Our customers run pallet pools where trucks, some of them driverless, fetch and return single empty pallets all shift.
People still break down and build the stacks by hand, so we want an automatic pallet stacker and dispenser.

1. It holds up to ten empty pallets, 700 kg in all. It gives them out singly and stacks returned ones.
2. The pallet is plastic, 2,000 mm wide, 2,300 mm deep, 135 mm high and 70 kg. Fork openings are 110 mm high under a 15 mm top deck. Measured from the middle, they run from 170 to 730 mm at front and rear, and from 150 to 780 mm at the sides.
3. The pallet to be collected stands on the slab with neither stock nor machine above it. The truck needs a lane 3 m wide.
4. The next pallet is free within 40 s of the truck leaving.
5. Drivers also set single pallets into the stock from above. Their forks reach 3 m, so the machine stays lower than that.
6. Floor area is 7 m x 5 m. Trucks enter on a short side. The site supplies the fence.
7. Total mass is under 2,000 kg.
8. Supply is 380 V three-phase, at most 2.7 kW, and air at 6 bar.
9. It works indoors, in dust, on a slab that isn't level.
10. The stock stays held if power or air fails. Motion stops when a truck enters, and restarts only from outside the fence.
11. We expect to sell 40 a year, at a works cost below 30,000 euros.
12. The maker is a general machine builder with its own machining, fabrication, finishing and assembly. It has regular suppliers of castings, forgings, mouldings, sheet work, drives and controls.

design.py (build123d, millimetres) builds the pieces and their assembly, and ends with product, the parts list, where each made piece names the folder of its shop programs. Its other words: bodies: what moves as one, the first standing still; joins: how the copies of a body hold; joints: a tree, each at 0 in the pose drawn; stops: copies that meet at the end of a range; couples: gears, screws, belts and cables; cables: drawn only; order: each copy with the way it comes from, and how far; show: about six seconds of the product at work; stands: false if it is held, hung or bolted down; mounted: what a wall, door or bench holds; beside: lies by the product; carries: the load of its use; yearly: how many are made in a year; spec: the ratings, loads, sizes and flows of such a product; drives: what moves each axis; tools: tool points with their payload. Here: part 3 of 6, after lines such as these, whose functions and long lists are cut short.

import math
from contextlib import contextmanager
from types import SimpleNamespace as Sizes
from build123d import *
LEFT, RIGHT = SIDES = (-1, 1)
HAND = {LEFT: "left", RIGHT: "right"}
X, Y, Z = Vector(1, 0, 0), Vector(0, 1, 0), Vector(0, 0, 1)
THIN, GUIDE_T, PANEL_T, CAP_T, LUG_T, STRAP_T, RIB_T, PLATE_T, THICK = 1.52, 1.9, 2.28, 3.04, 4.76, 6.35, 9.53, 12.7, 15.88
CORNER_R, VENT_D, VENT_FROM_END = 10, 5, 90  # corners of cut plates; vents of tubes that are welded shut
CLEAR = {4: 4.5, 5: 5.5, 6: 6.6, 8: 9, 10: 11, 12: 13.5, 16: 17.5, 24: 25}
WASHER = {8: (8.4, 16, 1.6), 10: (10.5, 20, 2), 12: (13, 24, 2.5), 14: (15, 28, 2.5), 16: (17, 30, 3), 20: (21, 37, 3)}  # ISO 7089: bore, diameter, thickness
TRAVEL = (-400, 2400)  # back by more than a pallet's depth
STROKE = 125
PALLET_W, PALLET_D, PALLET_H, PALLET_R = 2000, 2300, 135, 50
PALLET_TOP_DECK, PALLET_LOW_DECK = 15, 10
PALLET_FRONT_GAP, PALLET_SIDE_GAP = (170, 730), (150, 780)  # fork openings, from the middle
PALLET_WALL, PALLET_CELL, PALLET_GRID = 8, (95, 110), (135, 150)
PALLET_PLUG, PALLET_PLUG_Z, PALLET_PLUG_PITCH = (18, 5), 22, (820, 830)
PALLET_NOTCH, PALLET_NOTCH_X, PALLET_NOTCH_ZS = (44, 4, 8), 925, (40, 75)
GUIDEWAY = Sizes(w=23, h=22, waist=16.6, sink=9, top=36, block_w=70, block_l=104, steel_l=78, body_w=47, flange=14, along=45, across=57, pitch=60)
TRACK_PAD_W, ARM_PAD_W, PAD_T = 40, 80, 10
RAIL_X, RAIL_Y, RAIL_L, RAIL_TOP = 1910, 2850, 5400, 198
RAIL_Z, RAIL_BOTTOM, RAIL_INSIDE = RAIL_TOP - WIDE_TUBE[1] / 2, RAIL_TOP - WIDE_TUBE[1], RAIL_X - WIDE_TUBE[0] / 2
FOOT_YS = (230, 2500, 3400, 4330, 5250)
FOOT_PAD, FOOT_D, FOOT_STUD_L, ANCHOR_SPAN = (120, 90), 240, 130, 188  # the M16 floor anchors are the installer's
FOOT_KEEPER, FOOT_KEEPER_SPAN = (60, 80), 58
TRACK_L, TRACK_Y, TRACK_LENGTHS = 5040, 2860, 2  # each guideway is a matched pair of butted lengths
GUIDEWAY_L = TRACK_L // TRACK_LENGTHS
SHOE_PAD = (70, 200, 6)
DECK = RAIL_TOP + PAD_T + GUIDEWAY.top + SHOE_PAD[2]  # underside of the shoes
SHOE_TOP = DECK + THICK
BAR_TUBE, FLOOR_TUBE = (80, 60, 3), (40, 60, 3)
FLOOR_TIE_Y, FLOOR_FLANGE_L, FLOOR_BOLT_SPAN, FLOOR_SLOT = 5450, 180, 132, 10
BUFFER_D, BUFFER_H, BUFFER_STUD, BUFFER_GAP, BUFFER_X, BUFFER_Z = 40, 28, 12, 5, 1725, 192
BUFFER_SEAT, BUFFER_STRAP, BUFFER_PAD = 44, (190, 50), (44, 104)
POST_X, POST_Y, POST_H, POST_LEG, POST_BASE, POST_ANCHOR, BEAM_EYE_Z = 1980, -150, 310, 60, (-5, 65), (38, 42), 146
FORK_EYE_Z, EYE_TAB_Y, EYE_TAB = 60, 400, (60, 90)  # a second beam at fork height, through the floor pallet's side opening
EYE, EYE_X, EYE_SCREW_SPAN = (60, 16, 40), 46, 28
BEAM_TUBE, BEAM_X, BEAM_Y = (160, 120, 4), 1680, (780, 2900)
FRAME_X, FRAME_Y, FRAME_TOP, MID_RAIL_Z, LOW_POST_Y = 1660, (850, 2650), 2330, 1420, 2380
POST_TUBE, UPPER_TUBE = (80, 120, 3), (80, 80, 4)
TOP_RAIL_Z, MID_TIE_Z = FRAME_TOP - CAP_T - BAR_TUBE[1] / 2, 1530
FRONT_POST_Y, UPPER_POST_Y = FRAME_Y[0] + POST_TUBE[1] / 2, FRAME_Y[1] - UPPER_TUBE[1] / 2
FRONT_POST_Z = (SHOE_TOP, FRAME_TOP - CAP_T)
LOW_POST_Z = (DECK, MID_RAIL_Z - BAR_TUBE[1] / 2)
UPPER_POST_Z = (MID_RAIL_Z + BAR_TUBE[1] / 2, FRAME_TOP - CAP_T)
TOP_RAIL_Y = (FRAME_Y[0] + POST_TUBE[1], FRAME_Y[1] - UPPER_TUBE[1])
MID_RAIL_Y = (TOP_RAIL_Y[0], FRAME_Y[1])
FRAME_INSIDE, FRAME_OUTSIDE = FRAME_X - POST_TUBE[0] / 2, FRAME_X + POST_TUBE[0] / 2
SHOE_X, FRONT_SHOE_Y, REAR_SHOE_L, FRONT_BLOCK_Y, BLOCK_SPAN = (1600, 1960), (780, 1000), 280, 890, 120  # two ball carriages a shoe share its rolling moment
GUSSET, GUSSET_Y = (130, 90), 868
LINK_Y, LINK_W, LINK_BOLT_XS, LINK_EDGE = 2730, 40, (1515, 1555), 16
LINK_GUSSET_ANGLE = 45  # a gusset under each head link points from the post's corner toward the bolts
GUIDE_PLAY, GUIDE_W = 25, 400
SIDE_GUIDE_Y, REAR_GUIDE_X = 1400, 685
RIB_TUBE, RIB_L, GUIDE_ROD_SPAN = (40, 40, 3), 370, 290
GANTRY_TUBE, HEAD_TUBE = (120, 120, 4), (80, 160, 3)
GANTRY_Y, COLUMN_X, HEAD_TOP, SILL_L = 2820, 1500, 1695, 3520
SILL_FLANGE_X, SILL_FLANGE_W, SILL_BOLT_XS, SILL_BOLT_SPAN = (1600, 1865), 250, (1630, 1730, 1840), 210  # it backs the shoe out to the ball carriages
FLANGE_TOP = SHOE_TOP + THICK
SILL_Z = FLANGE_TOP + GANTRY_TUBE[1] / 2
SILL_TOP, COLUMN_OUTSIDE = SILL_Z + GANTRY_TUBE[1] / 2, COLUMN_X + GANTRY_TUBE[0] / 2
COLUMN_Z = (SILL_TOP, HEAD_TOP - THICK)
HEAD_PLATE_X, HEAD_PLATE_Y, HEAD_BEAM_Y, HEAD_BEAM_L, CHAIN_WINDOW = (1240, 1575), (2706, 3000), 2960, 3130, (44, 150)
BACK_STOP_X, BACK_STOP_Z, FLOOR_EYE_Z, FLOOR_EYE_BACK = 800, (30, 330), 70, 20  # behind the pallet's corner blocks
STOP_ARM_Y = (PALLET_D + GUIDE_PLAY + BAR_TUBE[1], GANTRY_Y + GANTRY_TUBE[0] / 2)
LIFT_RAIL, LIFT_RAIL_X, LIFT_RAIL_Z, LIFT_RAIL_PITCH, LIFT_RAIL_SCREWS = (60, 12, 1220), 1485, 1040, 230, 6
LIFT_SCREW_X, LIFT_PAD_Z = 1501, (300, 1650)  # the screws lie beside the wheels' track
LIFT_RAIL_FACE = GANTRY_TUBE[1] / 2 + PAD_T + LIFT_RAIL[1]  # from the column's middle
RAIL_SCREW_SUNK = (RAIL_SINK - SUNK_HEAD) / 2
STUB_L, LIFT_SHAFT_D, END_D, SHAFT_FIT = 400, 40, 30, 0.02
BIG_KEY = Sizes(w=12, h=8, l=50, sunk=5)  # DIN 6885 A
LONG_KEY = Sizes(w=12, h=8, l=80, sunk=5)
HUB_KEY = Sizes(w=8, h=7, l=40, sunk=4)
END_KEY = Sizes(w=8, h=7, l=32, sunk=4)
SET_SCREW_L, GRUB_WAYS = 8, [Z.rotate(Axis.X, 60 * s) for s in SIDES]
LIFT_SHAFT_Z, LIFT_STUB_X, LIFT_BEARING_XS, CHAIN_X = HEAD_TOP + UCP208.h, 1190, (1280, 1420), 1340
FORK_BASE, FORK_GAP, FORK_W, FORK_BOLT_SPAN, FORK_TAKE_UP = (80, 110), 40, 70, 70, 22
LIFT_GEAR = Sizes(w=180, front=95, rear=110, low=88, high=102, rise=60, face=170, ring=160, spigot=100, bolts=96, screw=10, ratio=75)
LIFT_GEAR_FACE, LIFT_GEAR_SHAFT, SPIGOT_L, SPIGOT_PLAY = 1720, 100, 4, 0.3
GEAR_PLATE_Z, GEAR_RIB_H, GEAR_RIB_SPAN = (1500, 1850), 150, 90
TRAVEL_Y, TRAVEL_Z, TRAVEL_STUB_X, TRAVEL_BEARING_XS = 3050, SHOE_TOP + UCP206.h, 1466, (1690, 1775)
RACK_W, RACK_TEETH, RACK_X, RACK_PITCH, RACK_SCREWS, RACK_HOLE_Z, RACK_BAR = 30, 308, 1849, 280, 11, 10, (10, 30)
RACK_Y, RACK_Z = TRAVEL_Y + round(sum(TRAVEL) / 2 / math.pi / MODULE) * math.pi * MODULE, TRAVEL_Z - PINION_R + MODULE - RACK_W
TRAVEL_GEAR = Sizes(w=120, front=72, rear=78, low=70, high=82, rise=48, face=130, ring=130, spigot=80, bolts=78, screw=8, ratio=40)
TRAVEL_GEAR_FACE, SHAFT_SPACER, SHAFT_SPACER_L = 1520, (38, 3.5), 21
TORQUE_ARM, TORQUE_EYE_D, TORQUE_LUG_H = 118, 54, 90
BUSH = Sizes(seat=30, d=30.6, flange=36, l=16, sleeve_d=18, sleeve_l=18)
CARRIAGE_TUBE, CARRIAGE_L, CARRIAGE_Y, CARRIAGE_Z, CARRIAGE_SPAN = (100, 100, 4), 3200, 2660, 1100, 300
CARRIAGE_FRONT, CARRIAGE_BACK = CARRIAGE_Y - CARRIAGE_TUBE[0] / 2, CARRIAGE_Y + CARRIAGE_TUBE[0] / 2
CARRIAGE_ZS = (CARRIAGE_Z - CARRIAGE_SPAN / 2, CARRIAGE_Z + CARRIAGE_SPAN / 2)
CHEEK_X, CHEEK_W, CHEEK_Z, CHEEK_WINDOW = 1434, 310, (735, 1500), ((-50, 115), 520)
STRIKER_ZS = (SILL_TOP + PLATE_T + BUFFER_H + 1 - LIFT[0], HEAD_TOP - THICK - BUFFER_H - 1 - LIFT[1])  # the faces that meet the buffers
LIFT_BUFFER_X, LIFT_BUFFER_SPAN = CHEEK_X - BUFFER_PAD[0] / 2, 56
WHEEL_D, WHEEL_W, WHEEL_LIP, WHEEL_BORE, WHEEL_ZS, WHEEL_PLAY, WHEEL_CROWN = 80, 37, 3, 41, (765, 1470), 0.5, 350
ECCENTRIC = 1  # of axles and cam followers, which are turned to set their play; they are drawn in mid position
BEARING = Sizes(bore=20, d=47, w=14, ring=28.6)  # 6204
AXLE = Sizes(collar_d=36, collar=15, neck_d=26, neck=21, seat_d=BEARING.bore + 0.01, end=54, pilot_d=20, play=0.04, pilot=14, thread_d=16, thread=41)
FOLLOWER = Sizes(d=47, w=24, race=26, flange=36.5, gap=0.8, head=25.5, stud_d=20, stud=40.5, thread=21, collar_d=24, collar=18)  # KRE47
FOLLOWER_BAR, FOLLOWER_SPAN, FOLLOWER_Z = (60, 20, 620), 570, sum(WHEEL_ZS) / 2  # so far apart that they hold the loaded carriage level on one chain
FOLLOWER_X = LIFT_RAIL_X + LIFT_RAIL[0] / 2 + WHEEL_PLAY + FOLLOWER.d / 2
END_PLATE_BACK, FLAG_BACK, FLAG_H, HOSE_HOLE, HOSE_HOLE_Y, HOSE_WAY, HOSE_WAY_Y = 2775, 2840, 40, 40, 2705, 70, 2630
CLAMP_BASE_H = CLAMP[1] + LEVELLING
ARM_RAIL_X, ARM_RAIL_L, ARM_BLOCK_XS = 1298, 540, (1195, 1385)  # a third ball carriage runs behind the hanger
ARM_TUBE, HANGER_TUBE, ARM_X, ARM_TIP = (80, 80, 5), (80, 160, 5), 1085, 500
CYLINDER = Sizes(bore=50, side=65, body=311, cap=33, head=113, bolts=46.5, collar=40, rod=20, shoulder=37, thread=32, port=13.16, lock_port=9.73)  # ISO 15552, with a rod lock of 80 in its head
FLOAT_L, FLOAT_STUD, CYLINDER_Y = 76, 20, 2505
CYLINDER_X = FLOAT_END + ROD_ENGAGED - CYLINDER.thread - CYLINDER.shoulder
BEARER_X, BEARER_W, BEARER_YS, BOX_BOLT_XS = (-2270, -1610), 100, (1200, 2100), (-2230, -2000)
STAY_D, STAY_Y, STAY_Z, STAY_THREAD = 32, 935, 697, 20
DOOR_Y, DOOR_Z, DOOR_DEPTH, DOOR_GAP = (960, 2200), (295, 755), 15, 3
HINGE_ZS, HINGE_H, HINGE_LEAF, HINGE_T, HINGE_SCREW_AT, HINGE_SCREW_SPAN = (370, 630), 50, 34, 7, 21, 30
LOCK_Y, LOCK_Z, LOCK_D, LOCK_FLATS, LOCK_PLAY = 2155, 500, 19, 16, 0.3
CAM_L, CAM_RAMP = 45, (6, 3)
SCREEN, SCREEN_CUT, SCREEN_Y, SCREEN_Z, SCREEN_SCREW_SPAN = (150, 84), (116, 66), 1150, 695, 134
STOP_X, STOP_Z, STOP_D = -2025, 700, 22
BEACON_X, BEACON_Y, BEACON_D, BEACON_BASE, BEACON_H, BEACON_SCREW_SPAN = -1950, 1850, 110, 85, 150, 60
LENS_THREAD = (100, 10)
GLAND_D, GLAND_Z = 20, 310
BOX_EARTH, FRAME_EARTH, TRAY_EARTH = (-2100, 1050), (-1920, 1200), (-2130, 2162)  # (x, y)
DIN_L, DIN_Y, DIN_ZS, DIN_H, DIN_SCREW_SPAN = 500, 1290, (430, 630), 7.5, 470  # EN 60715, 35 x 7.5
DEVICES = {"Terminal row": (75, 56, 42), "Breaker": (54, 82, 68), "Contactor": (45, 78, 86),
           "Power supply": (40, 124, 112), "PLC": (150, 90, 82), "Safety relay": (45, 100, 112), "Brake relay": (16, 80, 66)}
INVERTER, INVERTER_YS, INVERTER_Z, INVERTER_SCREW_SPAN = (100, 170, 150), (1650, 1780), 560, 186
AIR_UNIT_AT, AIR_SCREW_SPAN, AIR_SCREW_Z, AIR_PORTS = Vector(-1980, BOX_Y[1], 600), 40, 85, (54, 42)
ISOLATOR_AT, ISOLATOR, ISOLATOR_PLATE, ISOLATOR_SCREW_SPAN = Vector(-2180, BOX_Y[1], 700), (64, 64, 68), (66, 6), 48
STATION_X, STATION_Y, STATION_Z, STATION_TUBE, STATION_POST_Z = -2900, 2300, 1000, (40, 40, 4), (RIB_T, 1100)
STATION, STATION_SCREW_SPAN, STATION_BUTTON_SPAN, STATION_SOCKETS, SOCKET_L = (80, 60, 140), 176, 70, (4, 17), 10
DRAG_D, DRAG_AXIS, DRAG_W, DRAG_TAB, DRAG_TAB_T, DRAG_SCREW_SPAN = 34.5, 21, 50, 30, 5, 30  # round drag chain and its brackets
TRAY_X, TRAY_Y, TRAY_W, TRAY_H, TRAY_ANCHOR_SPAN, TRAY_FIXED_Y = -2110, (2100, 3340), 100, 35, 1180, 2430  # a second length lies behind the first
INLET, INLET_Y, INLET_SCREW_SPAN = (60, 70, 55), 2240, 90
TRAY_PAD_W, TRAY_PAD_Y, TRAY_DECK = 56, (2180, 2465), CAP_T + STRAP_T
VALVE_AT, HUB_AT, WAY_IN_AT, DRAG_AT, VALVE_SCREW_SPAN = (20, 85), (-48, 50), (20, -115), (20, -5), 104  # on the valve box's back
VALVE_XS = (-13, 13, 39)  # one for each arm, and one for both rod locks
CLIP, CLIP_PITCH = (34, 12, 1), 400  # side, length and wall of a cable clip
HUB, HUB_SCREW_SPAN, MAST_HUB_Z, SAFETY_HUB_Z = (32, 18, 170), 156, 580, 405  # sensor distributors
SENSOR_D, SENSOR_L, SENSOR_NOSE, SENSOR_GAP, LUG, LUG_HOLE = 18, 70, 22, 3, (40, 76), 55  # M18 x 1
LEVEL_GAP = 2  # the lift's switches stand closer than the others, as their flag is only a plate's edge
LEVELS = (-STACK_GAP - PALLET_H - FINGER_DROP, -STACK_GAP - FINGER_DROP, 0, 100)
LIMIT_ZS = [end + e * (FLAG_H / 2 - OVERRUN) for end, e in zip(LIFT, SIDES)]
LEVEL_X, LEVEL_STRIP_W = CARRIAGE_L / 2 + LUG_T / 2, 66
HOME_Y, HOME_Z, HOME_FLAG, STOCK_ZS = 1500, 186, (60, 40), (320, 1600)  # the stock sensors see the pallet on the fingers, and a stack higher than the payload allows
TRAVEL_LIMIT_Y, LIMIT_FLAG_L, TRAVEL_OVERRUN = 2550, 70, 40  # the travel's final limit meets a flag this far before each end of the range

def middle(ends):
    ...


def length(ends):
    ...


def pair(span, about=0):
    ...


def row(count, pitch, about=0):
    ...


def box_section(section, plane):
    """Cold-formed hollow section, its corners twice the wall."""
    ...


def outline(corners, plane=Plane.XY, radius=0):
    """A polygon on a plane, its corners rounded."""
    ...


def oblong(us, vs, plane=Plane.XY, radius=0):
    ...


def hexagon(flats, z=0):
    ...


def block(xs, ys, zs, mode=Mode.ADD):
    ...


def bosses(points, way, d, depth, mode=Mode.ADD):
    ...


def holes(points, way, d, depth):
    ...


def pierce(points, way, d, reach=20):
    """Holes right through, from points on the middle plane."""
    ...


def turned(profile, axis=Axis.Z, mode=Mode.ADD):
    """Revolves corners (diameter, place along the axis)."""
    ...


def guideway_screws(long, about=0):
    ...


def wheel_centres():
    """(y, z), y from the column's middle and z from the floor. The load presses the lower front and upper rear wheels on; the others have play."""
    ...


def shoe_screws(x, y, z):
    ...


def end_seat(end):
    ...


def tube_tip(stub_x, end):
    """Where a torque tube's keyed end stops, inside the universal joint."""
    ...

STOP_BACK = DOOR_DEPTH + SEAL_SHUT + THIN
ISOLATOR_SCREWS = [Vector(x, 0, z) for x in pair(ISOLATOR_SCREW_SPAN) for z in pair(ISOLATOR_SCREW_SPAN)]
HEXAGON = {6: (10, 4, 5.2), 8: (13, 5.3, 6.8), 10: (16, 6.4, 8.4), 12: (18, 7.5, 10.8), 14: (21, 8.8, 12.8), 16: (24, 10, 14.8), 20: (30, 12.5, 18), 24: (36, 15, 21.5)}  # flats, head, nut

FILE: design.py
def make_cowl(motor):
    d, long = motor.d, motor.cowl
    with BuildPart() as cowl:
        turned([(d - 6, 0), (d, 0), (d, long - 12), (d - 24, long), (14, long), (14, long - 2), (d - 26, long - 2), (d - 6, long - 13)], Axis.Y)
        with BuildSketch(Plane.XZ.offset(-long)):
            with PolarLocations(0.3 * d, 12):
                Rectangle(0.16 * d, 12)  # air grille
        extrude(amount=2, mode=Mode.SUBTRACT)
    return cowl.part


def make_encoder():
    with BuildPart() as encoder:
        turned([(10.2, 0), (58, 0), (58, 36), (52, 40), (0, 40), (0, 22), (10.2, 22)], Axis.Y)
    return encoder.part


# ---------------------------------------------------------------- bought: air

PORT_XS = (CYLINDER.cap / 2 - CYLINDER.head, CYLINDER.cap / 2 - CYLINDER.body)
REED_XS = (-CYLINDER.head - 22, CYLINDER.cap + 22 - CYLINDER.body)
ROD_LOCK_X = (CYLINDER.cap - CYLINDER.head) / 2


def make_cylinder():
    """The front face lies on x = 0, the rod points to +x, ports and switch slot are on top."""
    c = CYLINDER
    with BuildPart() as body:
        extrude(oblong(pair(c.side - 3), pair(c.side - 3), Plane.YZ, 8), -c.body)
        for x, long in ((0, c.head), (c.cap - c.body, c.cap)):
            extrude(oblong(pair(c.side), pair(c.side), Plane.YZ.offset(x), 6), -long)
        bosses([(0, 0, 0)], X, c.collar, 26.8)
        holes([(-c.head, 0, 0)], -X, c.bore, c.body - c.head - c.cap)
        pierce([(0, 0, 0)], X, c.rod + 0.1, c.head)
        holes([(0, y, z) for y in pair(c.bolts) for z in pair(c.bolts)], -X, 8, 18)
        holes([(x, 0, c.side / 2) for x in PORT_XS], -Z, c.port, 10)
        holes([(x, 0, c.side / 2) for x in PORT_XS], -Z, 6, 18)
        holes([(PORT_XS[0], 0, c.side / 2 - 15)], -X, 6, c.body - c.head)  # from the ports into both chambers
        holes([(ROD_LOCK_X, 0, c.side / 2)], -Z, c.lock_port, 8)
        block((-c.head, c.cap - c.body), pair(5), (c.side / 2 - 6, c.side / 2), Mode.SUBTRACT)
    return body.part


def make_cylinder_rod():
    c = CYLINDER
    back, piston = c.cap - c.body + 0.1, c.body - c.head - c.cap - STROKE - 0.2
    with BuildPart() as rod:
        turned([(0, back), (c.bore - 0.1, back), (c.bore - 0.1, back + piston), (c.rod, back + piston), (c.rod, c.shoulder), (16, c.shoulder),
                (16, c.shoulder + c.thread), (0, c.shoulder + c.thread)], Axis.X)
    return rod.part


def make_floating_joint():
    with BuildPart() as joint:
        turned([(0, -FLOAT_STUD), (16, -FLOAT_STUD), (16, 0), (28, 0), (28, 8), (45, 8), (45, 38), (0, 38)])
        extrude(hexagon(24, 38), FLOAT_L - 38)
        holes([(0, 0, FLOAT_L)], -Z, 16, CYLINDER.thread + 3)
    return joint.part


def make_flow_control():
    with BuildPart() as elbow:
        turned([(0, -8), (CYLINDER.port, -8), (CYLINDER.port, 0), (19, 0), (19, 24), (10, 24), (10, 36), (0, 36)])
        bosses([(0, 0, 14)], Y, 15, 28)
        holes([(0, 0, 14)], Y, 4, 28)
        holes([(0, 0, -8)], Z, 5, 25)
    return elbow.part


def make_rod_lock_elbow():
    with BuildPart() as elbow:
        turned([(0, -6), (CYLINDER.lock_port, -6), (CYLINDER.lock_port, 0), (14, 0), (14, 22), (0, 22)])
        bosses([(0, 0, 14)], Y, 11, 28)
        holes([(0, 0, 14)], Y, 3, 28)
        holes([(0, 0, -6)], Z, 3, 20)
    return elbow.part


def make_cylinder_switch():
    with BuildPart() as switch:
        block(pair(28), pair(5), (0, 7))
    return switch.part


def make_valve_island():
    """Two 5/3 valves and the rod locks' 3/2 valve with their coils on a manifold, which lies on y = 0."""
    with BuildPart() as island:
        block((-28, 52), (-5, 0), pair(VALVE_SCREW_SPAN + 14))
        block((-28, 52), (-26, 0), pair(86))
        for x in VALVE_XS:
            block(pair(22, x), (-60, -26), (-43, 12))
            block(pair(20, x), (-66, -30), (12, 43))
        pierce([(0, 0, z) for z in pair(VALVE_SCREW_SPAN)], Y, CLEAR[5])
    return island.part


def make_air_unit():
    with BuildPart() as unit:
        block((-5, 0), pair(AIR_SCREW_SPAN + 20), (-20, AIR_SCREW_Z + 10))
        block((-70, 0), pair(AIR_PORTS[0]), pair(40))
        turned([(0, -120), (24, -120), (44, -100), (44, 0), (36, 0), (36, 66), (0, 66)], Axis((-AIR_PORTS[1], 0, 0), Z))  # bowl and knob
        bosses([(-70, 0, 0)], -X, 40, 18)  # gauge
        pierce([(0, y, AIR_SCREW_Z) for y in pair(AIR_SCREW_SPAN)], X, CLEAR[5])
    return unit.part


# ---------------------------------------------------------------- bought: electrics

def make_din_rail():
    half = [(0, 13.5), (1 - DIN_H, 13.5), (1 - DIN_H, 17.5), (-DIN_H, 17.5), (-DIN_H, 12.5), (-1, 12.5)]
    with BuildPart() as rail:
        extrude(outline(half + [(x, -z) for x, z in half[::-1]], Plane.XZ), DIN_L / 2, both=True)
        pierce([(0, y, 0) for y in pair(DIN_SCREW_SPAN)], X, CLEAR[5])
    return rail.part


def make_device(name):
    """A case with terminal shoulders, whose foot clips round the rail's lips at x = 0."""
    w, h, deep = DEVICES[name]
    half = [(4, h / 2), (18 - deep, h / 2), (18 - deep, h / 2 - 16), (-deep, h / 2 - 16)]
    slot = [(0, 17.6), (1.05, 17.6), (1.05, 16.9), (4, 16.9)]
    with BuildPart() as device:
        extrude(outline(half + [(x, -z) for x, z in half[::-1]], Plane.XZ), w / 2, both=True)
        extrude(outline(slot + [(x, -z) for x, z in slot[::-1]], Plane.XZ), w / 2, both=True, mode=Mode.SUBTRACT)
        holes([(18 - deep, y, z) for y in row(int(w // 15), 15) for z in pair(h - 16)], X, 6, 3)  # terminal screws
    return device.part


def make_panel_unit(size):
    """An inverter or resistor, on a base with two ears."""
    w, h, deep = size
    with BuildPart() as unit:
        block((-5, 0), pair(w), pair(INVERTER_SCREW_SPAN + 16))
        extrude(oblong(pair(w), pair(h), Plane.YZ, 4), -deep)
        for y in row(int(w // 12), 10):
            block((-deep / 3 - 5, -8), pair(5, y), pair(h), Mode.SUBTRACT)  # cooling ways
        pierce([(0, 0, z) for z in pair(INVERTER_SCREW_SPAN)], X, CLEAR[5])
    return unit.part


def make_screen():
    with BuildPart() as screen:
        extrude(oblong(pair(SCREEN[0]), pair(SCREEN[1]), Plane.YZ, 5), -9)
        block((0, 32), pair(SCREEN_CUT[0] - 1), pair(SCREEN_CUT[1] - 1))
        block((-9, -8), pair(96), pair(54), Mode.SUBTRACT)
        holes([(0, y, 0) for y in pair(SCREEN_SCREW_SPAN)], -X, 5, 8)
    return screen.part


def make_stop_body():
    with BuildPart() as body:
        turned([(0, -16), (STOP_D, -16), (STOP_D, 0), (76, 0), (76, 2), (32, 2), (32, 16), (16.1, 16), (16.1, 3), (0, 3)])
    return body.part


def make_stop_head():
    with BuildPart() as head:
        turned([(0, 8), (16, 8), (16, 22), (60, 24), (60, 34), (48, 41), (24, 45), (0, 45)])
    return head.part


def make_stop_contacts():
    with BuildPart() as contacts:
        block(pair(30), pair(40), (-50, -16))
    return contacts.part


def make_isolator():
    with BuildPart() as switch:
        extrude(oblong(pair(ISOLATOR[0]), pair(ISOLATOR[1]), Plane.XZ, 4), ISOLATOR[2])
        holes(ISOLATOR_SCREWS, -Y, 5, 10)
        holes([(0, 0, 0)], -Y, 8.1, 20)
    return switch.part


def make_isolator_plate():
    side, t = ISOLATOR_PLATE
    with BuildPart() as plate:
        extrude(oblong(pair(side), pair(side), Plane.XZ, 5), -t)
        pierce(ISOLATOR_SCREWS, Y, CLEAR[5])
        pierce([(0, 0, 0)], Y, 8.1)
    return plate.part


def make_isolator_handle():
    foot = ISOLATOR_PLATE[1] + 0.1
    with BuildPart() as handle:
        turned([(0, -20), (8, -20), (8, foot), (52, foot), (52, foot + 8), (0, foot + 8)], Axis.Y)
        extrude(oblong((foot + 2, foot + 32), pair(48), Plane.YZ, 5), 6, both=True)
        pierce([(0, foot + 18, 13)], X, 8)  # for a padlock
    return handle.part


def make_reset_station():
    """Its back lies on x = 0; the leads enter underneath."""
    w, deep, h = STATION
    with BuildPart() as station:
        block((-5, 0), pair(STATION_TUBE[0]), pair(STATION_SCREW_SPAN + 20))
        extrude(oblong(pair(w), pair(h), Plane.YZ, 6), -deep)
        bosses([(-deep / 2, y, -h / 2) for y in row(*STATION_SOCKETS)], -Z, 12, SOCKET_L)
        pierce([(0, 0, z) for z in pair(STATION_SCREW_SPAN)], X, CLEAR[5])
    return station.part


def make_station_button(d, high):
    with BuildPart() as button:
        turned([(0, 0), (29, 0), (29, high / 2), (d, high / 2), (d, high - 3), (d - 6, high), (0, high)])
    return button.part


def make_beacon_base():
    with BuildPart() as base:
        turned([(0, 0), (90, 0), (90, 12), (70, 16), (70, 50), (BEACON_D, 62), (BEACON_D, BEACON_BASE), (0, BEACON_BASE)])
        holes([(0, y, 0) for y in pair(BEACON_SCREW_SPAN)], Z, 5, 9)
        holes([(0, 0, BEACON_BASE)], -Z, *LENS_THREAD)
    return base.part


def make_beacon_lens():
    with BuildPart() as lens:
        bosses([(0, 0, BEACON_BASE)], Z, BEACON_D, BEACON_H - BEACON_BASE)
        fillet(lens.edges().sort_by(Axis.Z)[-1], 18)
        bosses([(0, 0, BEACON_BASE)], -Z, *LENS_THREAD)
    return lens.part


def make_gland():
    with BuildPart() as gland:
        turned([(0, -10), (GLAND_D, -10), (GLAND_D, 0), (23, 0), (23, 22), (17, 27), (0, 27)])
        extrude(hexagon(24), 5)
        pierce([(0, 0, 0)], Z, 12, 30)
    return gland.part


def make_grommet(grip):
    with BuildPart() as grommet:
        turned([(32, -2), (44, -2), (44, 0), (HOSE_HOLE, 0), (HOSE_HOLE, grip), (44, grip), (44, grip + 2), (32, grip + 2)])
    return grommet.part


def make_sensor():
    """Looks along +z; its front nut lies on z = 0."""
    with BuildPart() as sensor:
        turned([(0, SENSOR_NOSE), (SENSOR_D, SENSOR_NOSE), (SENSOR_D, SENSOR_NOSE + 16 - SENSOR_L), (12, SENSOR_NOSE + 16 - SENSOR_L), (12, SENSOR_NOSE - SENSOR_L), (0, SENSOR_NOSE - SENSOR_L)])
        extrude(hexagon(24), 4)
    return sensor.part


def make_beam_eye():
    with BuildPart() as eye:
        extrude(oblong(pair(EYE[0]), pair(EYE[2]), Plane.XZ, 3), -EYE[1])
        bosses([(EYE[0] / 2, EYE[1] / 2, 0)], X, 12, 2)
        pierce([(0, 0, z) for z in pair(EYE_SCREW_SPAN)], Y, CLEAR[4])
    return eye.part


HUB_PORTS = [(x, -HUB[1] - 8, z) for z in row(5, 26) for x in pair(16)]


def make_distributor():
    with BuildPart() as hub:
        block(pair(HUB[0]), (-5, 0), pair(HUB[2]))
        block(pair(HUB[0]), (-HUB[1], 0), pair(HUB[2] - 30))
        bosses(HUB_PORTS, Y, 12, 8)  # M12 sockets
        pierce([(0, 0, z) for z in pair(HUB_SCREW_SPAN)], Y, CLEAR[5])
    return hub.part


def make_inlet():
    with BuildPart() as inlet:
        block(pair(INLET[0] - 20), pair(INLET_SCREW_SPAN + 16), (0, 5))
        extrude(oblong(pair(INLET[0]), pair(INLET[1]), radius=6), INLET[2])
        extrude(oblong(pair(INLET[0] - 14), pair(INLET[1] - 14), Plane.XY.offset(INLET[2]), 3), -12, mode=Mode.SUBTRACT)
        bosses([(x, y, INLET[2] - 12) for x in pair(20) for y in row(3, 16)], Z, 5, 10)
        pierce([(0, y, 0) for y in pair(INLET_SCREW_SPAN)], Z, CLEAR[5])
    return inlet.part


def make_cable_clip():
    """Stuck on z = 0; the cables run along x."""
    side, long, wall = CLIP
    with BuildPart() as clip:
        extrude(box_section((side, side, wall), Plane.YZ.shift_origin((0, 0, side / 2))), long / 2, both=True)
        block(pair(side), pair(side), (0, wall))
    return clip.part


def make_drag_bracket():
    """Lies on z = 0; the chain leaves toward +x, the tab with the screws lies toward -x."""
    with BuildPart() as bracket:
        extrude(oblong(pair(2 * DRAG_AXIS + 2), (0, 2 * DRAG_AXIS), Plane.YZ, 12), DRAG_TAB)
        block(pair(2 * DRAG_TAB), pair(DRAG_W), (0, DRAG_TAB_T))
        holes([(0, 0, DRAG_AXIS)], X, DRAG_D - 6, DRAG_TAB)
        pierce([(-DRAG_TAB / 2, y, 0) for y in pair(DRAG_SCREW_SPAN)], Z, CLEAR[5])
    return bracket.part


def make_hinge_leaf(way):
    """The pin stands on z; the leaf on the box (-1) has it and the outer knuckles, the door's (1) the middle one."""
    with BuildPart() as leaf:
        block((0, HINGE_T), (0, way * HINGE_LEAF), pair(HINGE_H))
        Cylinder(HINGE_T - 0.5, HINGE_H)
        if way < 0:
            Cylinder(HINGE_T + 0.5, HINGE_H / 2 + 0.2, mode=Mode.SUBTRACT)
            Cylinder(3, HINGE_H)
        else:
            holes([(0, 0, -HINGE_H / 2), (0, 0, HINGE_H / 4)], Z, 2 * HINGE_T + 1, HINGE_H / 4)
            Cylinder(3.05, HINGE_H, mode=Mode.SUBTRACT)
        pierce([(0, way * HINGE_SCREW_AT, z) for z in pair(HINGE_SCREW_SPAN)], X, 5)
    return leaf.part


LOCK_BACK = STOP_BACK + LOCK_PLAY


def make_lock_barrel():
    with BuildPart() as barrel:
        bosses([(0, 0, 0)], X, LOCK_D, LOCK_BACK - 0.05)
        block((0, 2 * DOOR_DEPTH), pair(LOCK_D), pair(LOCK_FLATS), Mode.INTERSECT)
        bosses([(0, 0, 0)], -X, 28, 4)
        pierce([(0, 0, 0)], X, 12.1)
    return barrel.part


def make_lock_knob():
    with BuildPart() as knob:
        turned([(0, -10), (22, -10), (22, -4.05), (12, -4.05), (12, LOCK_BACK), (0, LOCK_BACK)], Axis.X)
        extrude(oblong((-30, -8), pair(36), Plane.XZ, 5), 3, both=True)
        bosses([(-8, 0, 0)], -X, 16, 23)  # key cylinder
        block((-31, -15), pair(2), pair(8), Mode.SUBTRACT)
        block((LOCK_BACK, LOCK_BACK + 4), pair(8), pair(8))
    return knob.part


def make_lock_cam():
    """Ramps on its flanks and tip draw the door into its seal."""
    half, (ramp, rise) = (LOCK_FLATS - 1) / 2, CAM_RAMP
    with BuildPart() as cam:
        extrude(oblong((-8, CAM_L), pair(2 * half), Plane.YZ.offset(LOCK_BACK), 4), 4)
        for s in SIDES:
            extrude(outline([(LOCK_BACK, s * (half - ramp)), (LOCK_BACK, s * half), (LOCK_BACK + rise, s * half)], Plane.XZ.offset(-12)), -CAM_L, mode=Mode.SUBTRACT)
        extrude(outline([(LOCK_BACK, CAM_L - ramp), (LOCK_BACK, CAM_L), (LOCK_BACK + rise, CAM_L)]), half, both=True, mode=Mode.SUBTRACT)
        block((0, 2 * LOCK_BACK), pair(8), pair(8), Mode.SUBTRACT)
    return cam.part


# ---------------------------------------------------------------- the work

def pallet_fields(size, gap):
    """Block, opening, block, opening and block along one side."""
    edges = [-size / 2, -gap[1], -gap[0], *gap, size / 2]
    return list(zip(edges, edges[1:]))


def make_pallet():
    """Two grid decks on nine hollow blocks."""
    opening = (PALLET_LOW_DECK, PALLET_H - PALLET_TOP_DECK)
    across, along = pallet_fields(PALLET_W, PALLET_FRONT_GAP), pallet_fields(PALLET_D, PALLET_SIDE_GAP)
    cells = [[at for field in fields for at in row(int(length(field) // pitch), pitch, middle(field))] for fields, pitch in zip((across, along), PALLET_GRID)]
    with BuildPart() as pallet:
        extrude(oblong(pair(PALLET_W), pair(PALLET_D), radius=PALLET_R), PALLET_H)
        chamfer(pallet.edges().group_by(Axis.Z)[0] + pallet.edges().group_by(Axis.Z)[-1], 4)
        for s in SIDES:
            block([s * x for x in PALLET_FRONT_GAP], pair(PALLET_D), opening, Mode.SUBTRACT)
            block(pair(PALLET_W), [s * y for y in PALLET_SIDE_GAP], opening, Mode.SUBTRACT)
            holes([(x, s * PALLET_D / 2, PALLET_PLUG_Z) for x in row(3, PALLET_PLUG_PITCH[0])], Y * -s, *PALLET_PLUG)
            holes([(s * PALLET_W / 2, y, PALLET_H - PALLET_PLUG_Z) for y in row(3, PALLET_PLUG_PITCH[1])], X * -s, *PALLET_PLUG)
        with Locations(*[(s * PALLET_NOTCH_X, y, z) for s in SIDES for y in pair(PALLET_D - PALLET_NOTCH[1]) for z in PALLET_NOTCH_ZS]):
            Box(*PALLET_NOTCH, mode=Mode.SUBTRACT)  # notches for stretch film
        with BuildSketch(Plane.XY.offset(opening[0])):
            for xs in across[::2]:
                for ys in along[::2]:
                    with Locations((middle(xs), middle(ys))):
                        RectangleRounded(length(xs) - 2 * PALLET_WALL, length(ys) - 2 * PALLET_WALL, PALLET_R - PALLET_WALL)
        extrude(amount=length(opening), mode=Mode.SUBTRACT)
        with BuildSketch():
            with Locations(*[(x, y) for x in cells[0] for y in cells[1]]):
                Rectangle(*PALLET_CELL)
        extrude(amount=PALLET_H, mode=Mode.SUBTRACT)
    return pallet.part


# ---------------------------------------------------------------- where each copy sits, in the order of assembly

# Screws and studs that have no lock nut go in with medium threadlocker.
# Welds are MAG fillets on the frames and TIG on stainless and thin sheet; their beads aren't drawn
PLACES, BODIES, JOINS, JOINTS, COUPLES = {}, {"track": []}, [], [], []
BENCHES = [[]]  # the steps of the machine, then of each group that is being built aside

def aim(point, way, along=None):
    """A place whose z points that way."""
    return Plane(origin=point, x_dir=along, z_dir=way).location


def handed(s, x, y, z, about=Z):
    """A right-hand place; on the left the same piece is turned half round."""
    return Location((s * x, y, z), tuple(about * (0 if s == RIGHT else 180)))


def way_of(place, way=Z):
    return (place * Pos(way)).position - place.position


def numbers(vector):
    return [round(v, 3) + 0 for v in vector]


def copy(piece, place, body):
    PLACES.setdefault(piece, []).append(place)
    name = f"{piece}-{len(PLACES[piece])}"
    BODIES.setdefault(body, []).append(name)
    return name


def step(names, way, travel, **more):
    """travel: a distance, or a distance and the moves that follow it outward."""
    if isinstance(travel, tuple):
        BENCHES[-1].append({"put": names, "path": [numbers(move) for move in (way * travel[0], *travel[1:])], **more})
    else:
        BENCHES[-1].append({"put": names, "from": numbers(way), "travel": travel, **more})


def put(piece, place, body, way=Z, travel=200, **joined):
    name = copy(piece, place, body)
    step([name], way, travel)
    JOINS.extend([name, other, kind] for kind, others in joined.items() for other in others)
    return name


def put_unit(parts, way=Z, travel=200):
    names = [copy(*part) for part in parts]
    step(names, way, travel)
    return names


def fasten(piece, points, way, body, travel=60):
    """Screws, nuts or washers that come from the way their z points."""
    return put_unit([(piece, aim(point, way), body) for point in points], way, travel)


def with_washers(piece, d, points, way, body, travel=60):
    fasten(f"Washer M{d}", points, way, body)
    fasten(piece, [Vector(point) + way * WASHER[d][2] for point in points], way, body, travel)


@contextmanager
def group(name, way=Z, travel=400):
    BENCHES.append([])
    yield
    steps = BENCHES.pop()
    BENCHES[-1].append({"group": name, "steps": steps})
    step(["@" + name], way, travel)


def joint(name, kind, on, moves, at, axis, **more):
    JOINTS.append({"name": name, "type": kind, "on": on, "moves": moves, "at": numbers(at), "axis": numbers(axis), **more})


def turning(body, on, at, axis):
    joint(body, "hinge", on, body, at, axis)
    return body


RAIL_EARTH = Vector(15 - RAIL_X - FOOT_PAD[0] / 2, FOOT_YS[1] - FOOT_PAD[1] / 2 + 15, RAIL_BOTTOM - THICK)  # under a foot pad's corner
STATION_AT = Vector(STATION_X - STATION_TUBE[0] / 2, STATION_Y, STATION_Z)


def build_floor_rail(s):
    x, under, head = s * RAIL_X, RAIL_BOTTOM - THICK, RIB_T + HEXAGON[24][1]
    ends = [(BEAM_Y[k] + TRAVEL[k] + e * (CAP_T + BUFFER_GAP + BUFFER_H), e) for k, e in enumerate(SIDES)]
    with group(f"{HAND[s]} floor rail", X * s):
        rail = put("Floor rail", Pos(x, RAIL_Y, RAIL_Z), "track")
        for e in SIDES:
            put("Wide cap", aim((x, RAIL_Y + e * RAIL_L / 2, RAIL_Z), Y * e, X), "track", Y * e, weld=[rail])
        put("Track pad", aim((x, TRACK_Y, RAIL_TOP + PAD_T / 2), Z, Y), "track", weld=[rail])
        put("Rack bar", Pos(s * (RACK_X + (RACK_W + RACK_BAR[0]) / 2), RACK_Y, RAIL_TOP + RACK_BAR[1] / 2), "track", weld=[rail])
        put("Floor pad", Pos(s * (RAIL_INSIDE - PLATE_T / 2), FLOOR_TIE_Y, RAIL_Z), "track", X * -s, weld=[rail])
        for y in FOOT_YS:
            put("Foot pad", Pos(x, y, under), "track", -Z, weld=[rail])
        put("Eye tab", Pos(x, EYE_TAB_Y, RAIL_BOTTOM), "track", -Z, weld=[rail])
        for y, e in ends:
            strap = put("Buffer strap", handed(s, BUFFER_X, y + e * (BUFFER_STRAP[1] / 2 - CORNER_R), RAIL_BOTTOM), "track", -Z, weld=[rail])
            put("Buffer bracket", handed(s, BUFFER_X, y + e * THICK / 2, BUFFER_Z), "track", X * -s, weld=[rail, strap])
        if s == RIGHT:
            put("Home flag", Pos(RAIL_INSIDE - HOME_FLAG[0], HOME_Y, HOME_Z), "track", -X, weld=[rail])
        else:
            put("Earth stud", aim(RAIL_EARTH, -Z), "track", -Z, 60, weld=["Foot pad-2"])
            for end, e in zip(TRAVEL, SIDES):
                put("Limit flag", Pos(-RAIL_INSIDE, TRAVEL_LIMIT_Y + end + e * (LIMIT_FLAG_L / 2 - TRAVEL_OVERRUN), HOME_Z), "track", X, weld=[rail])
        for k, y in enumerate(FOOT_YS):
            with group(f"{HAND[s]} foot {k + 1}", -Z, 100):
                put("Foot disc", Pos(x, y, 0), "track")
                put("Foot stud", aim((x, y, head), -Z, X), "track")
                put("Foot keeper", Pos(x, y, head), "track")
                put("Nut M24", aim((x, y, under), -Z), "track")
                with_washers("Bolt M8x35", 8, [(x, at, head + RIB_T) for at in pair(FOOT_KEEPER_SPAN, y)], Z, "track")
        for y, e in ends:
            fasten("Buffer", [(s * BUFFER_X, y, BUFFER_Z)], Y * -e, "track")
        put("Beam eye" if s == LEFT else "Reflector", handed(-s, -RAIL_X, EYE_TAB_Y + LUG_T, FORK_EYE_Z, Y), "track", Y, 60)
        fasten("Cap screw M4x20", [(x, EYE_TAB_Y + LUG_T + EYE[1], z) for z in pair(EYE_SCREW_SPAN, FORK_EYE_Z)], Y, "track")
        for y in row(TRACK_LENGTHS, GUIDEWAY_L, TRACK_Y):
            put("Travel guideway", aim((x, y, RAIL_TOP + PAD_T), Z, Y), "track")
        fasten("Cap screw M6x20", [(x, y, RAIL_TOP + PAD_T + GUIDEWAY.h - GUIDEWAY.sink) for y in guideway_screws(TRACK_L, TRACK_Y)], Z, "track")
        put("Rack", Pos(s * RACK_X, RACK_Y, RACK_Z), "track")
        with_washers("Cap screw M8x40", 8, [(s * (RACK_X - RACK_W / 2), y, RACK_Z + RACK_HOLE_Z) for y in row(RACK_SCREWS, RACK_PITCH, RACK_Y)], X * -s, "track")
        for y, e in ((FRONT_BLOCK_Y, -1), (GANTRY_Y, 1)):
            for at in pair(e * BLOCK_SPAN, y):
                put("Ball carriage", aim((x, at, RAIL_TOP + PAD_T), Z, Y), "frame", Y * e, 2800)


def build_track():
    build_floor_rail(LEFT)
    with group("floor tie", Y):
        tie = put("Floor tie", Pos(0, FLOOR_TIE_Y, RAIL_Z), "track")
        for s in SIDES:
            put("Floor flange", Pos(s * (RAIL_INSIDE - PLATE_T - RIB_T / 2), FLOOR_TIE_Y, RAIL_Z), "track", X * s, weld=[tie])
    build_floor_rail(RIGHT)
    for s in SIDES:
        fasten("Bolt M10x20", [(s * (RAIL_INSIDE - PLATE_T - RIB_T), y, RAIL_Z) for y in pair(FLOOR_BOLT_SPAN, FLOOR_TIE_Y)], X * -s, "track")
        corner = handed(-s, -POST_X, POST_Y + s * (LUG_T + EYE[1] / 2), 0)
        with group(f"{HAND[s]} beam post"):
            base = put("Post base", corner, "track")
            put("Beam post", corner * Pos(0, 0, RIB_T), "track", weld=[base])
            put("Beam eye" if s == LEFT else "Reflector", corner * Pos(EYE_X, LUG_T, BEAM_EYE_Z), "track", Y * -s)
            fasten("Cap screw M4x20", [(corner * Pos(EYE_X, LUG_T + EYE[1], z)).position for z in pair(EYE_SCREW_SPAN, BEAM_EYE_Z)], Y * -s, "track")
    with group("chain tray"):
        tray = put("Chain tray", Pos(TRAY_X, middle(TRAY_Y), 0), "track")
        put("Tray pad", Pos(TRAY_X, middle(TRAY_PAD_Y), CAP_T), "track", weld=[tray])
        put("Earth stud", Pos(*TRAY_EARTH, CAP_T), "track", weld=[tray])
    put("Chain tray", Pos(TRAY_X, middle(TRAY_Y) + length(TRAY_Y) + CAP_T, 0), "track")
    put("Supply inlet", Pos(TRAY_X, INLET_Y, TRAY_DECK), "track")
    fasten("Button screw M5x10", [(TRAY_X, y, TRAY_DECK + 5) for y in pair(INLET_SCREW_SPAN, INLET_Y)], Z, "track")


def build_reset_station():
    reset, stop = (aim(STATION_AT + Vector(-STATION[1], 0, z), -X) for z in pair(STATION_BUTTON_SPAN))
    with group("reset station"):
        base = put("Mast base", Pos(STATION_X, STATION_Y, 0), "track")
        put("Station post", Pos(STATION_X, STATION_Y, middle(STATION_POST_Z)), "track", weld=[base])
        put_unit([("Reset station", Pos(STATION_AT), "track"), ("Station reset button", reset, "track"), ("Station stop button", stop, "track")], -X)
        fasten("Button screw M5x10", [STATION_AT + Vector(-5, 0, z) for z in pair(STATION_SCREW_SPAN)], -X, "track")


def lug_at(nose, looks, along):
    """The place of a lug whose sensor has its face there."""
    return aim(Vector(nose) - looks * SENSOR_NOSE - along * LUG_HOLE, looks, along)


def fit_sensor(piece, nose, looks):
    place = aim(Vector(nose) - looks * SENSOR_NOSE, looks)
    put(piece, place, "frame", looks, 80)
    put("Sensor nut", place * Pos(0, 0, -LUG_T - 4), "frame", -looks, 60)


TIES = (("mid tie", MID_TIE_Z, 180), ("top tie", TOP_RAIL_Z, 0))  # with the turn of their flanges
HOME_NOSE = Vector(BEAM_X + (BEAM_TUBE[0] + LUG[0]) / 2, HOME_Y, HOME_Z + SENSOR_GAP)
TRAVEL_LIMIT_NOSE = Vector(-HOME_NOSE.X, TRAVEL_LIMIT_Y, HOME_NOSE.Z)
STOCK_NOSES = [Vector(FRAME_X - SENSOR_NOSE, TOP_RAIL_Y[0] + LUG_HOLE, z) for z in STOCK_ZS]
LEVEL_NOSES, LIMIT_NOSES = ([Vector(-LEVEL_X, FLAG_BACK + LEVEL_GAP, CARRIAGE_Z + z) for z in zs] for zs in (LEVELS, LIMIT_ZS))
FLOOR_NOSES = {s: Vector(s * (BACK_STOP_X + BAR_TUBE[0] / 2 + LUG_HOLE), PALLET_D + GUIDE_PLAY + FLOOR_EYE_BACK, FLOOR_EYE_Z) for s in SIDES}
SLACK_NOSES = {s: Vector(s * (CHAIN_X - FORK_BASE[0] / 2 - SENSOR_GAP), GANTRY_Y + LUG_HOLE - LUG[1] / 2, SILL_TOP + LUG[0] / 2) for s in SIDES}
BUSH_AT = Vector(RIB_T / 2 - TRAVEL_GEAR_FACE, TRAVEL_Y - TORQUE_ARM, SILL_Z)


def link_gusset_at(s):
    """The gusset's long leg runs down the upper post's inner rear corner, its short one along the head link."""
    corner, way = 2 * UPPER_TUBE[2], Y.rotate(Axis.Z, s * LINK_GUSSET_ANGLE)
    return aim(Vector(s * (FRAME_INSIDE + corner), FRAME_Y[1] - corner, COLUMN_Z[1] - PLATE_T) + way * corner, way, -Z)


def build_side_frame(s):
    x, beam_z = s * FRAME_X, DECK - BEAM_TUBE[1] / 2
    with group(f"{HAND[s]} side frame"):
        beam = put("Side beam", Pos(s * BEAM_X, middle(BEAM_Y), beam_z), "frame")
        for y, e in zip(BEAM_Y, SIDES):
            put("Beam cap", aim((s * BEAM_X, y, beam_z), Y * e, X), "frame", Y * e, weld=[beam])
        shoe = put("Front shoe", handed(s, RAIL_X, FRONT_BLOCK_Y, DECK + THICK / 2, Y), "frame", weld=[beam])
        rear = put("Rear shoe", handed(s, RAIL_X, GANTRY_Y, DECK + THICK / 2, Y), "frame", weld=[beam])
        for on, y in ((shoe, FRONT_BLOCK_Y), (rear, GANTRY_Y)):
            put("Shoe pad", aim((s * RAIL_X, y, DECK - SHOE_PAD[2] / 2), -Z, Y), "frame", -Z, weld=[on])
        front = put("Front post", Pos(x, FRONT_POST_Y, middle(FRONT_POST_Z)), "frame", weld=[shoe])
        put("Post gusset", handed(s, FRAME_OUTSIDE, GUSSET_Y, SHOE_TOP), "frame", X * s, weld=[shoe, front])
        low = put("Low post", Pos(x, LOW_POST_Y, middle(LOW_POST_Z)), "frame", weld=[beam])
        mid = put("Mid rail", Pos(x, middle(MID_RAIL_Y), MID_RAIL_Z), "frame", X * s, weld=[front, low])
        put("Bar cap", aim((x, MID_RAIL_Y[1], MID_RAIL_Z), Y, X), "frame", Y, weld=[mid])
        upper = put("Upper post", handed(s, FRAME_X, UPPER_POST_Y, middle(UPPER_POST_Z)), "frame", weld=[mid])
        top = put("Top rail", Pos(x, middle(TOP_RAIL_Y), TOP_RAIL_Z), "frame", weld=[front, upper])
        for rail, z in ((mid, MID_RAIL_Z), (top, TOP_RAIL_Z)):
            for y in pair(GUIDE_ROD_SPAN, SIDE_GUIDE_Y):
                put("Rod sleeve", aim((x, y, z), X), "frame", X * s, weld=[rail])
        for _, z, turn in TIES:
            put("Tie pad", Location((s * (FRAME_INSIDE - PLATE_T / 2), UPPER_POST_Y, z), (turn, 0, 0)), "frame", X * -s, weld=[upper])
        link = put("Head link", handed(s, FRAME_X, LINK_Y, COLUMN_Z[1] - PLATE_T / 2, Y), "frame", Y, weld=[upper])
        put("Post gusset", link_gusset_at(s), "frame", way_of(link_gusset_at(s)), weld=[upper, link])
        put("Post cap", Pos(x, FRONT_POST_Y, FRONT_POST_Z[1]), "frame", weld=[front])
        put("Square cap", Pos(x, UPPER_POST_Y, UPPER_POST_Z[1]), "frame", weld=[upper])
        if s == LEFT:
            for y in BEARER_YS:
                put("Box bearer", Pos(middle(BEARER_X), y, DECK), "frame", weld=[beam])
            put("Earth stud", Pos(*FRAME_EARTH, SHOE_TOP), "frame", weld=["Box bearer-1"])
            put("Box stay", aim((-FRAME_OUTSIDE, STAY_Y, STAY_Z), -X), "frame", -X, weld=[front])
            put("Sensor lug", lug_at(TRAVEL_LIMIT_NOSE, -Z, Y), "frame", -X, weld=[beam])
            fit_sensor("Safety switch", TRAVEL_LIMIT_NOSE, -Z)
        else:
            put("Sensor lug", lug_at(HOME_NOSE, -Z, Y), "frame", X, weld=[beam])
            for nose in STOCK_NOSES:
                put("Sensor lug", lug_at(nose, -X, Y), "frame", Y, weld=[front])
            for nose in STOCK_NOSES:
                fit_sensor("Stock sensor", nose, -X)
            fit_sensor("Proximity switch", HOME_NOSE, -Z)
    fasten("Cap screw M8x35", shoe_screws(s * RAIL_X, FRONT_BLOCK_Y, SHOE_TOP) + shoe_screws(s * RAIL_X, GANTRY_Y, SHOE_TOP), Z, "frame")


def build_back_stop(s, sill):
    x, y, z = s * BACK_STOP_X, STOP_ARM_Y[0] - BAR_TUBE[1] / 2, FLANGE_TOP - BAR_TUBE[1] / 2
    arm = put("Stop arm", Pos(x, middle(STOP_ARM_Y), z), "frame", -Z, weld=[sill])
    put("Bar cap", aim((x, STOP_ARM_Y[1], z), Y, X), "frame", Y, weld=[arm])
    post = put("Back stop", Pos(x, y, middle(BACK_STOP_Z)), "frame", -Y, weld=[arm])
    for end, e in zip(BACK_STOP_Z, SIDES):
        put("Bar cap", aim((x, y, end), Z * e, X), "frame", Z * e, weld=[post])
    put("Sensor lug", lug_at(FLOOR_NOSES[s], -Y, X * s), "frame", X * s, weld=[post])


def build_gantry():
    with group("gantry", Y, 1500):
        sill = put("Sill", Pos(0, GANTRY_Y, SILL_Z), "frame")
        columns, heads = {}, []
        for s in SIDES:
            put("Sill cap", aim((s * SILL_L / 2, GANTRY_Y, SILL_Z), X * s, Y), "frame", X * s, weld=[sill])
            put("Sill flange", handed(s, BEAM_X, GANTRY_Y, SHOE_TOP + THICK / 2, Y), "frame", -Z, weld=[sill])
            columns[s] = put("Column", Pos(s * COLUMN_X, GANTRY_Y, middle(COLUMN_Z)), "frame", weld=[sill])
            for y, e in zip(pair(GANTRY_TUBE[1] + PAD_T, GANTRY_Y), SIDES):
                put("Lift pad", handed(s, LIFT_RAIL_X, y, LIFT_RAIL_Z), "frame", Y * e, weld=[columns[s], sill])
            put("Buffer pad", Pos(s * LIFT_BUFFER_X, GANTRY_Y, SILL_TOP), "frame", weld=[sill])
            heads.append(put("Head plate", handed(s, CHAIN_X, GANTRY_Y, HEAD_TOP - THICK / 2, Y), "frame", weld=[columns[s]]))
            put("Sensor lug", lug_at(SLACK_NOSES[s], X * s, Y), "frame", weld=[sill])
            build_back_stop(s, sill)
        put("Head beam", Pos(0, HEAD_BEAM_Y, HEAD_TOP + HEAD_TUBE[1] / 2), "frame", weld=heads)
        ribs = [put("Gearbox rib", Pos(PLATE_T - LIFT_GEAR_FACE, y, GEAR_PLATE_Z[0] + 10), "frame", -X, weld=[columns[LEFT]]) for y in pair(GEAR_RIB_SPAN, GANTRY_Y)]
        guard = put("Coupling guard", Pos(PLATE_T - LIFT_GEAR_FACE, middle(HEAD_PLATE_Y), HEAD_TOP - THICK), "frame", -X, weld=heads[:1])
        put("Gearbox plate", Pos(-LIFT_GEAR_FACE, GANTRY_Y, LIFT_SHAFT_Z), "frame", -X, weld=[*ribs, guard])
        put("Torque lug", Pos(BUSH_AT - X * (BUSH.sleeve_l / 2 + THICK)), "frame", Y, weld=[sill])
        put("Level strip", Pos(-COLUMN_OUTSIDE, LEVEL_NOSES[0].Y + SENSOR_NOSE, CARRIAGE_Z), "frame", -X, weld=[columns[LEFT]])
        for nose in LEVEL_NOSES:
            fit_sensor("Proximity switch", nose, -Y)
        for nose in LIMIT_NOSES:
            fit_sensor("Safety switch", nose, -Y)
        for s in SIDES:
            fit_sensor("Safety switch", SLACK_NOSES[s], X * s)
            fit_sensor("Floor sensor", FLOOR_NOSES[s], -Y)
            for z, way in ((SILL_TOP + PLATE_T, Z), (HEAD_TOP - THICK, -Z)):
                fasten("Buffer", [(s * LIFT_BUFFER_X, y, z) for y in pair(LIFT_BUFFER_SPAN, GANTRY_Y)], way, "frame")
            for e in SIDES:
                face = GANTRY_Y + e * LIFT_RAIL_FACE
                put("Lift rail", aim((s * LIFT_RAIL_X, face - e * LIFT_RAIL[1] / 2, LIFT_RAIL_Z), Z * (-s * e), X * s), "frame", Y * e)
                fasten("Sunk screw M8x20", [(s * LIFT_SCREW_X, face - e * RAIL_SCREW_SUNK, z) for z in row(LIFT_RAIL_SCREWS, LIFT_RAIL_PITCH, LIFT_RAIL_Z)], Y * e, "frame")
    for y in pair(SILL_BOLT_SPAN, GANTRY_Y):
        with_washers("Bolt M12x30", 12, [(s * x, y, FLANGE_TOP) for s in SIDES for x in SILL_BOLT_XS], Z, "frame", (200, Y * 1500))
    fasten("Bolt M10x30", [(s * x, LINK_Y, HEAD_TOP) for s in SIDES for x in LINK_BOLT_XS], Z, "frame")


def build_wheel(s, k, y, z):
    body = turning(f"{HAND[s]} wheel {k + 1}", "carriage", (s * LIFT_RAIL_X, y, z), X)
    out, base = X * s, aim((s * CHEEK_X, y, z), X * s, Z)
    with group(body, out, 45):
        axle = put("Wheel axle", base, "carriage")
        with group(body + " with bearings", out, 60):
            wheel = put("Guide wheel", base * Pos(0, 0, AXLE.neck - WHEEL_LIP), body)
            for n in range(2):
                seat = base * Pos(0, 0, AXLE.neck + n * BEARING.w)
                inner, outer = put_unit([("Bearing inner ring", seat, "carriage"), ("Bearing outer ring", seat, body)], out, 60)
                JOINS.extend([[inner, axle, "press"], [outer, wheel, "press"]])
            clips = base * Pos(0, 0, AXLE.neck + 2 * BEARING.w)
            put("Bore circlip", clips, body, out, 30, snap=[wheel])
        put("Shaft circlip", clips, "carriage", out, 30, snap=[axle])
    with_washers("Locking nut M16", 16, [(s * (CHEEK_X - THICK), y, z + ECCENTRIC)], -out, "carriage", 30)
    if k < 2:  # these wheels drive nothing: the overhung weight presses them on, and they roll along
        COUPLES.append({"follows": body, "drive": "lift", "between": [wheel, f"Lift rail-{s + 2 + k}"], "friction": True})


def build_carriage():
    with group("carriage", -Y, 2900):
        low = put("Carriage beam", Pos(0, CARRIAGE_Y, CARRIAGE_ZS[0]), "carriage")
        uprights = {s: put("Upright", Pos(s * CHAIN_X, CARRIAGE_BACK - BAR_TUBE[1] / 2, CARRIAGE_Z), "carriage", weld=[low]) for s in (LEFT, 0, RIGHT)}
        beams = [low, put("Carriage beam", Pos(0, CARRIAGE_Y, CARRIAGE_ZS[1]), "carriage", weld=uprights.values())]
        for s in SIDES:
            cheek = put("Cheek", Pos(s * (CHEEK_X - THICK / 2), GANTRY_Y, middle(CHEEK_Z)), "carriage", Y, weld=beams)
            for z, e in zip(STRIKER_ZS, SIDES):
                put("Striker", aim((s * LIFT_BUFFER_X, GANTRY_Y, z), Z * e, X), "carriage", Z * e, weld=[cheek])
            put("Cylinder bracket", Pos(s * (CYLINDER_X + RIB_T / 2), CYLINDER_Y, CARRIAGE_Z), "carriage", -Y, weld=beams)
            for beam, z in zip(beams, CARRIAGE_ZS):
                put("Arm pad", aim((s * ARM_RAIL_X, CARRIAGE_FRONT - PAD_T / 2, z), -Y, X), "carriage", -Y, weld=[beam])
            put("Follower bar", Pos(s * FOLLOWER_X, CARRIAGE_BACK + FOLLOWER_BAR[1] / 2, FOLLOWER_Z), "carriage", Y, weld=beams)
            put("End plate", Pos(s * LEVEL_X, CARRIAGE_Y, CARRIAGE_Z), "carriage", X * s, weld=beams)
            base = put("Clamp base", Pos(s * CHAIN_X, CARRIAGE_BACK, CARRIAGE_Z), "carriage", Y, weld=[uprights[s]])
            put("Jack lug", Pos(s * CHAIN_X, CARRIAGE_BACK, CARRIAGE_Z + CLAMP_BASE_H / 2), "carriage", Y, weld=[base, uprights[s]])
        for s in SIDES:
            for k, z in enumerate(pair(FOLLOWER_SPAN, FOLLOWER_Z - ECCENTRIC)):
                seat = aim((s * FOLLOWER_X, CARRIAGE_BACK + FOLLOWER_BAR[1], z), Y, Z)
                roller = turning(f"{HAND[s]} side roller {k + 1}", "carriage", seat.position, Y)
                put_unit([("Follower stud", seat, "carriage"), ("Follower roller", seat * Pos(0, 0, FOLLOWER.gap), roller)], Y)
                with_washers("Thin nut M20", FOLLOWER.stud_d, [(s * FOLLOWER_X, CARRIAGE_BACK, z)], -Y, "carriage")
            for z in CARRIAGE_ZS:
                put("Arm guideway", aim((s * ARM_RAIL_X, CARRIAGE_FRONT - PAD_T, z), -Y, X), "carriage", -Y)
                heads = CARRIAGE_FRONT - PAD_T - GUIDEWAY.h + GUIDEWAY.sink
                fasten("Cap screw M6x20", [(x, heads, z) for x in guideway_screws(ARM_RAIL_L, s * ARM_RAIL_X)], -Y, "carriage")
                for x in (ARM_X, *ARM_BLOCK_XS):
                    put("Ball carriage", aim((s * x, CARRIAGE_FRONT - PAD_T, z), -Y, X), f"{HAND[s]} arm", X * s, 600)
    for s in SIDES:
        for k, (y, z) in enumerate(wheel_centres()):
            build_wheel(s, k, GANTRY_Y + y, z)


KEY_NAMES = {END_KEY.l: "End key", HUB_KEY.l: "Hub key", BIG_KEY.l: "Lift key", LONG_KEY.l: "Coupling key"}


def fit_key(shaft, seat, body):
    key, x, d = seat
    put(KEY_NAMES[key.l], shaft * Pos(x, 0, d / 2 - key.sunk), body)


def fit_set_screw(hub, d, body, way=-Y, size=6, travel=60):
    fasten(f"Set screw M{size}", [(hub * Pos(way * (d / 2 + SET_SCREW_L))).position], way_of(hub, way), body, travel)


def fit_pillow_block(name, unit, place, body, way):
    put_unit([(f"{name} pillow block", Pos(place.position), "frame"), (f"{name} bearing ring", place, body)], way, STUB_L)
    for grub in GRUB_WAYS:  # they come in the ring and are only tightened
        fit_set_screw(place * Pos(unit.grub, 0, 0), unit.bore, body, grub, unit.screw, (SET_SCREW_L, way_of(place, X) * 3, way_of(place, grub) * 60))


def build_torque_tube(pieces, end, stub_x, y, z, body):
    """Gives the places of the set screws in each of its two universal joints."""
    tube = put(pieces[0], Pos(0, y, z), body)
    ends = {s: handed(-s, -tube_tip(stub_x, end), y, z) for s in SIDES}
    joints = {s: Pos(s * (stub_x + end.depth - end.joint_l / 2), y, z) for s in SIDES}
    for s in SIDES:
        put(pieces[1], ends[s], body, X * s, weld=[tube])
    for s in SIDES:
        fit_key(ends[s], end_seat(end), body)
        put(pieces[2], joints[s], body, X * s)
    return {s: [joints[s] * Pos(x, 0, 0) for x in pair(end.joint_l - end.depth)] for s in SIDES}


def fit_motor(name, gearbox, gear, motor, between):
    face = gearbox * Pos(0, gear.face, gear.rise)
    back, axis = face * Pos(0, motor.body, 0), name.lower()
    rotor = turning(f"{axis} rotor", "frame", face.position, Y)
    put_unit([(f"{name} motor", face, "frame"), (f"{name} rotor", face, rotor), (f"{name} brake", back, "frame"), (f"{name} cowl", back, "frame"),
              (f"{name} encoder", back * Pos(0, motor.cowl, 0), "frame")], Y)
    bolts = pair(motor.pcd / math.sqrt(2))
    for x, e in zip(bolts, SIDES):
        fasten(f"Bolt M{motor.screw}x20", [(face * Pos(x, -10, z)).position for z in bolts], -Y, "frame", (22, X * (30 * e), Z * 2400))
    COUPLES.append({"follows": rotor, "drive": f"{axis} shaft", "ratio": gear.ratio, "between": between, "unit": True})


def bolt_down(unit, xs, y, z, travel=60):
    with_washers("Bolt M14x35", 14, [(s * x, at, z + unit.foot) for s in SIDES for x in xs for at in pair(unit.bolts, y)], Z, "frame", travel)


LIFT_GEARBOX = Pos(-LIFT_GEAR_FACE - LIFT_GEAR.w / 2, GANTRY_Y, LIFT_SHAFT_Z)
TRAVEL_GEARBOX = Pos(-TRAVEL_GEAR_FACE - TRAVEL_GEAR.w / 2, TRAVEL_Y, TRAVEL_Z)
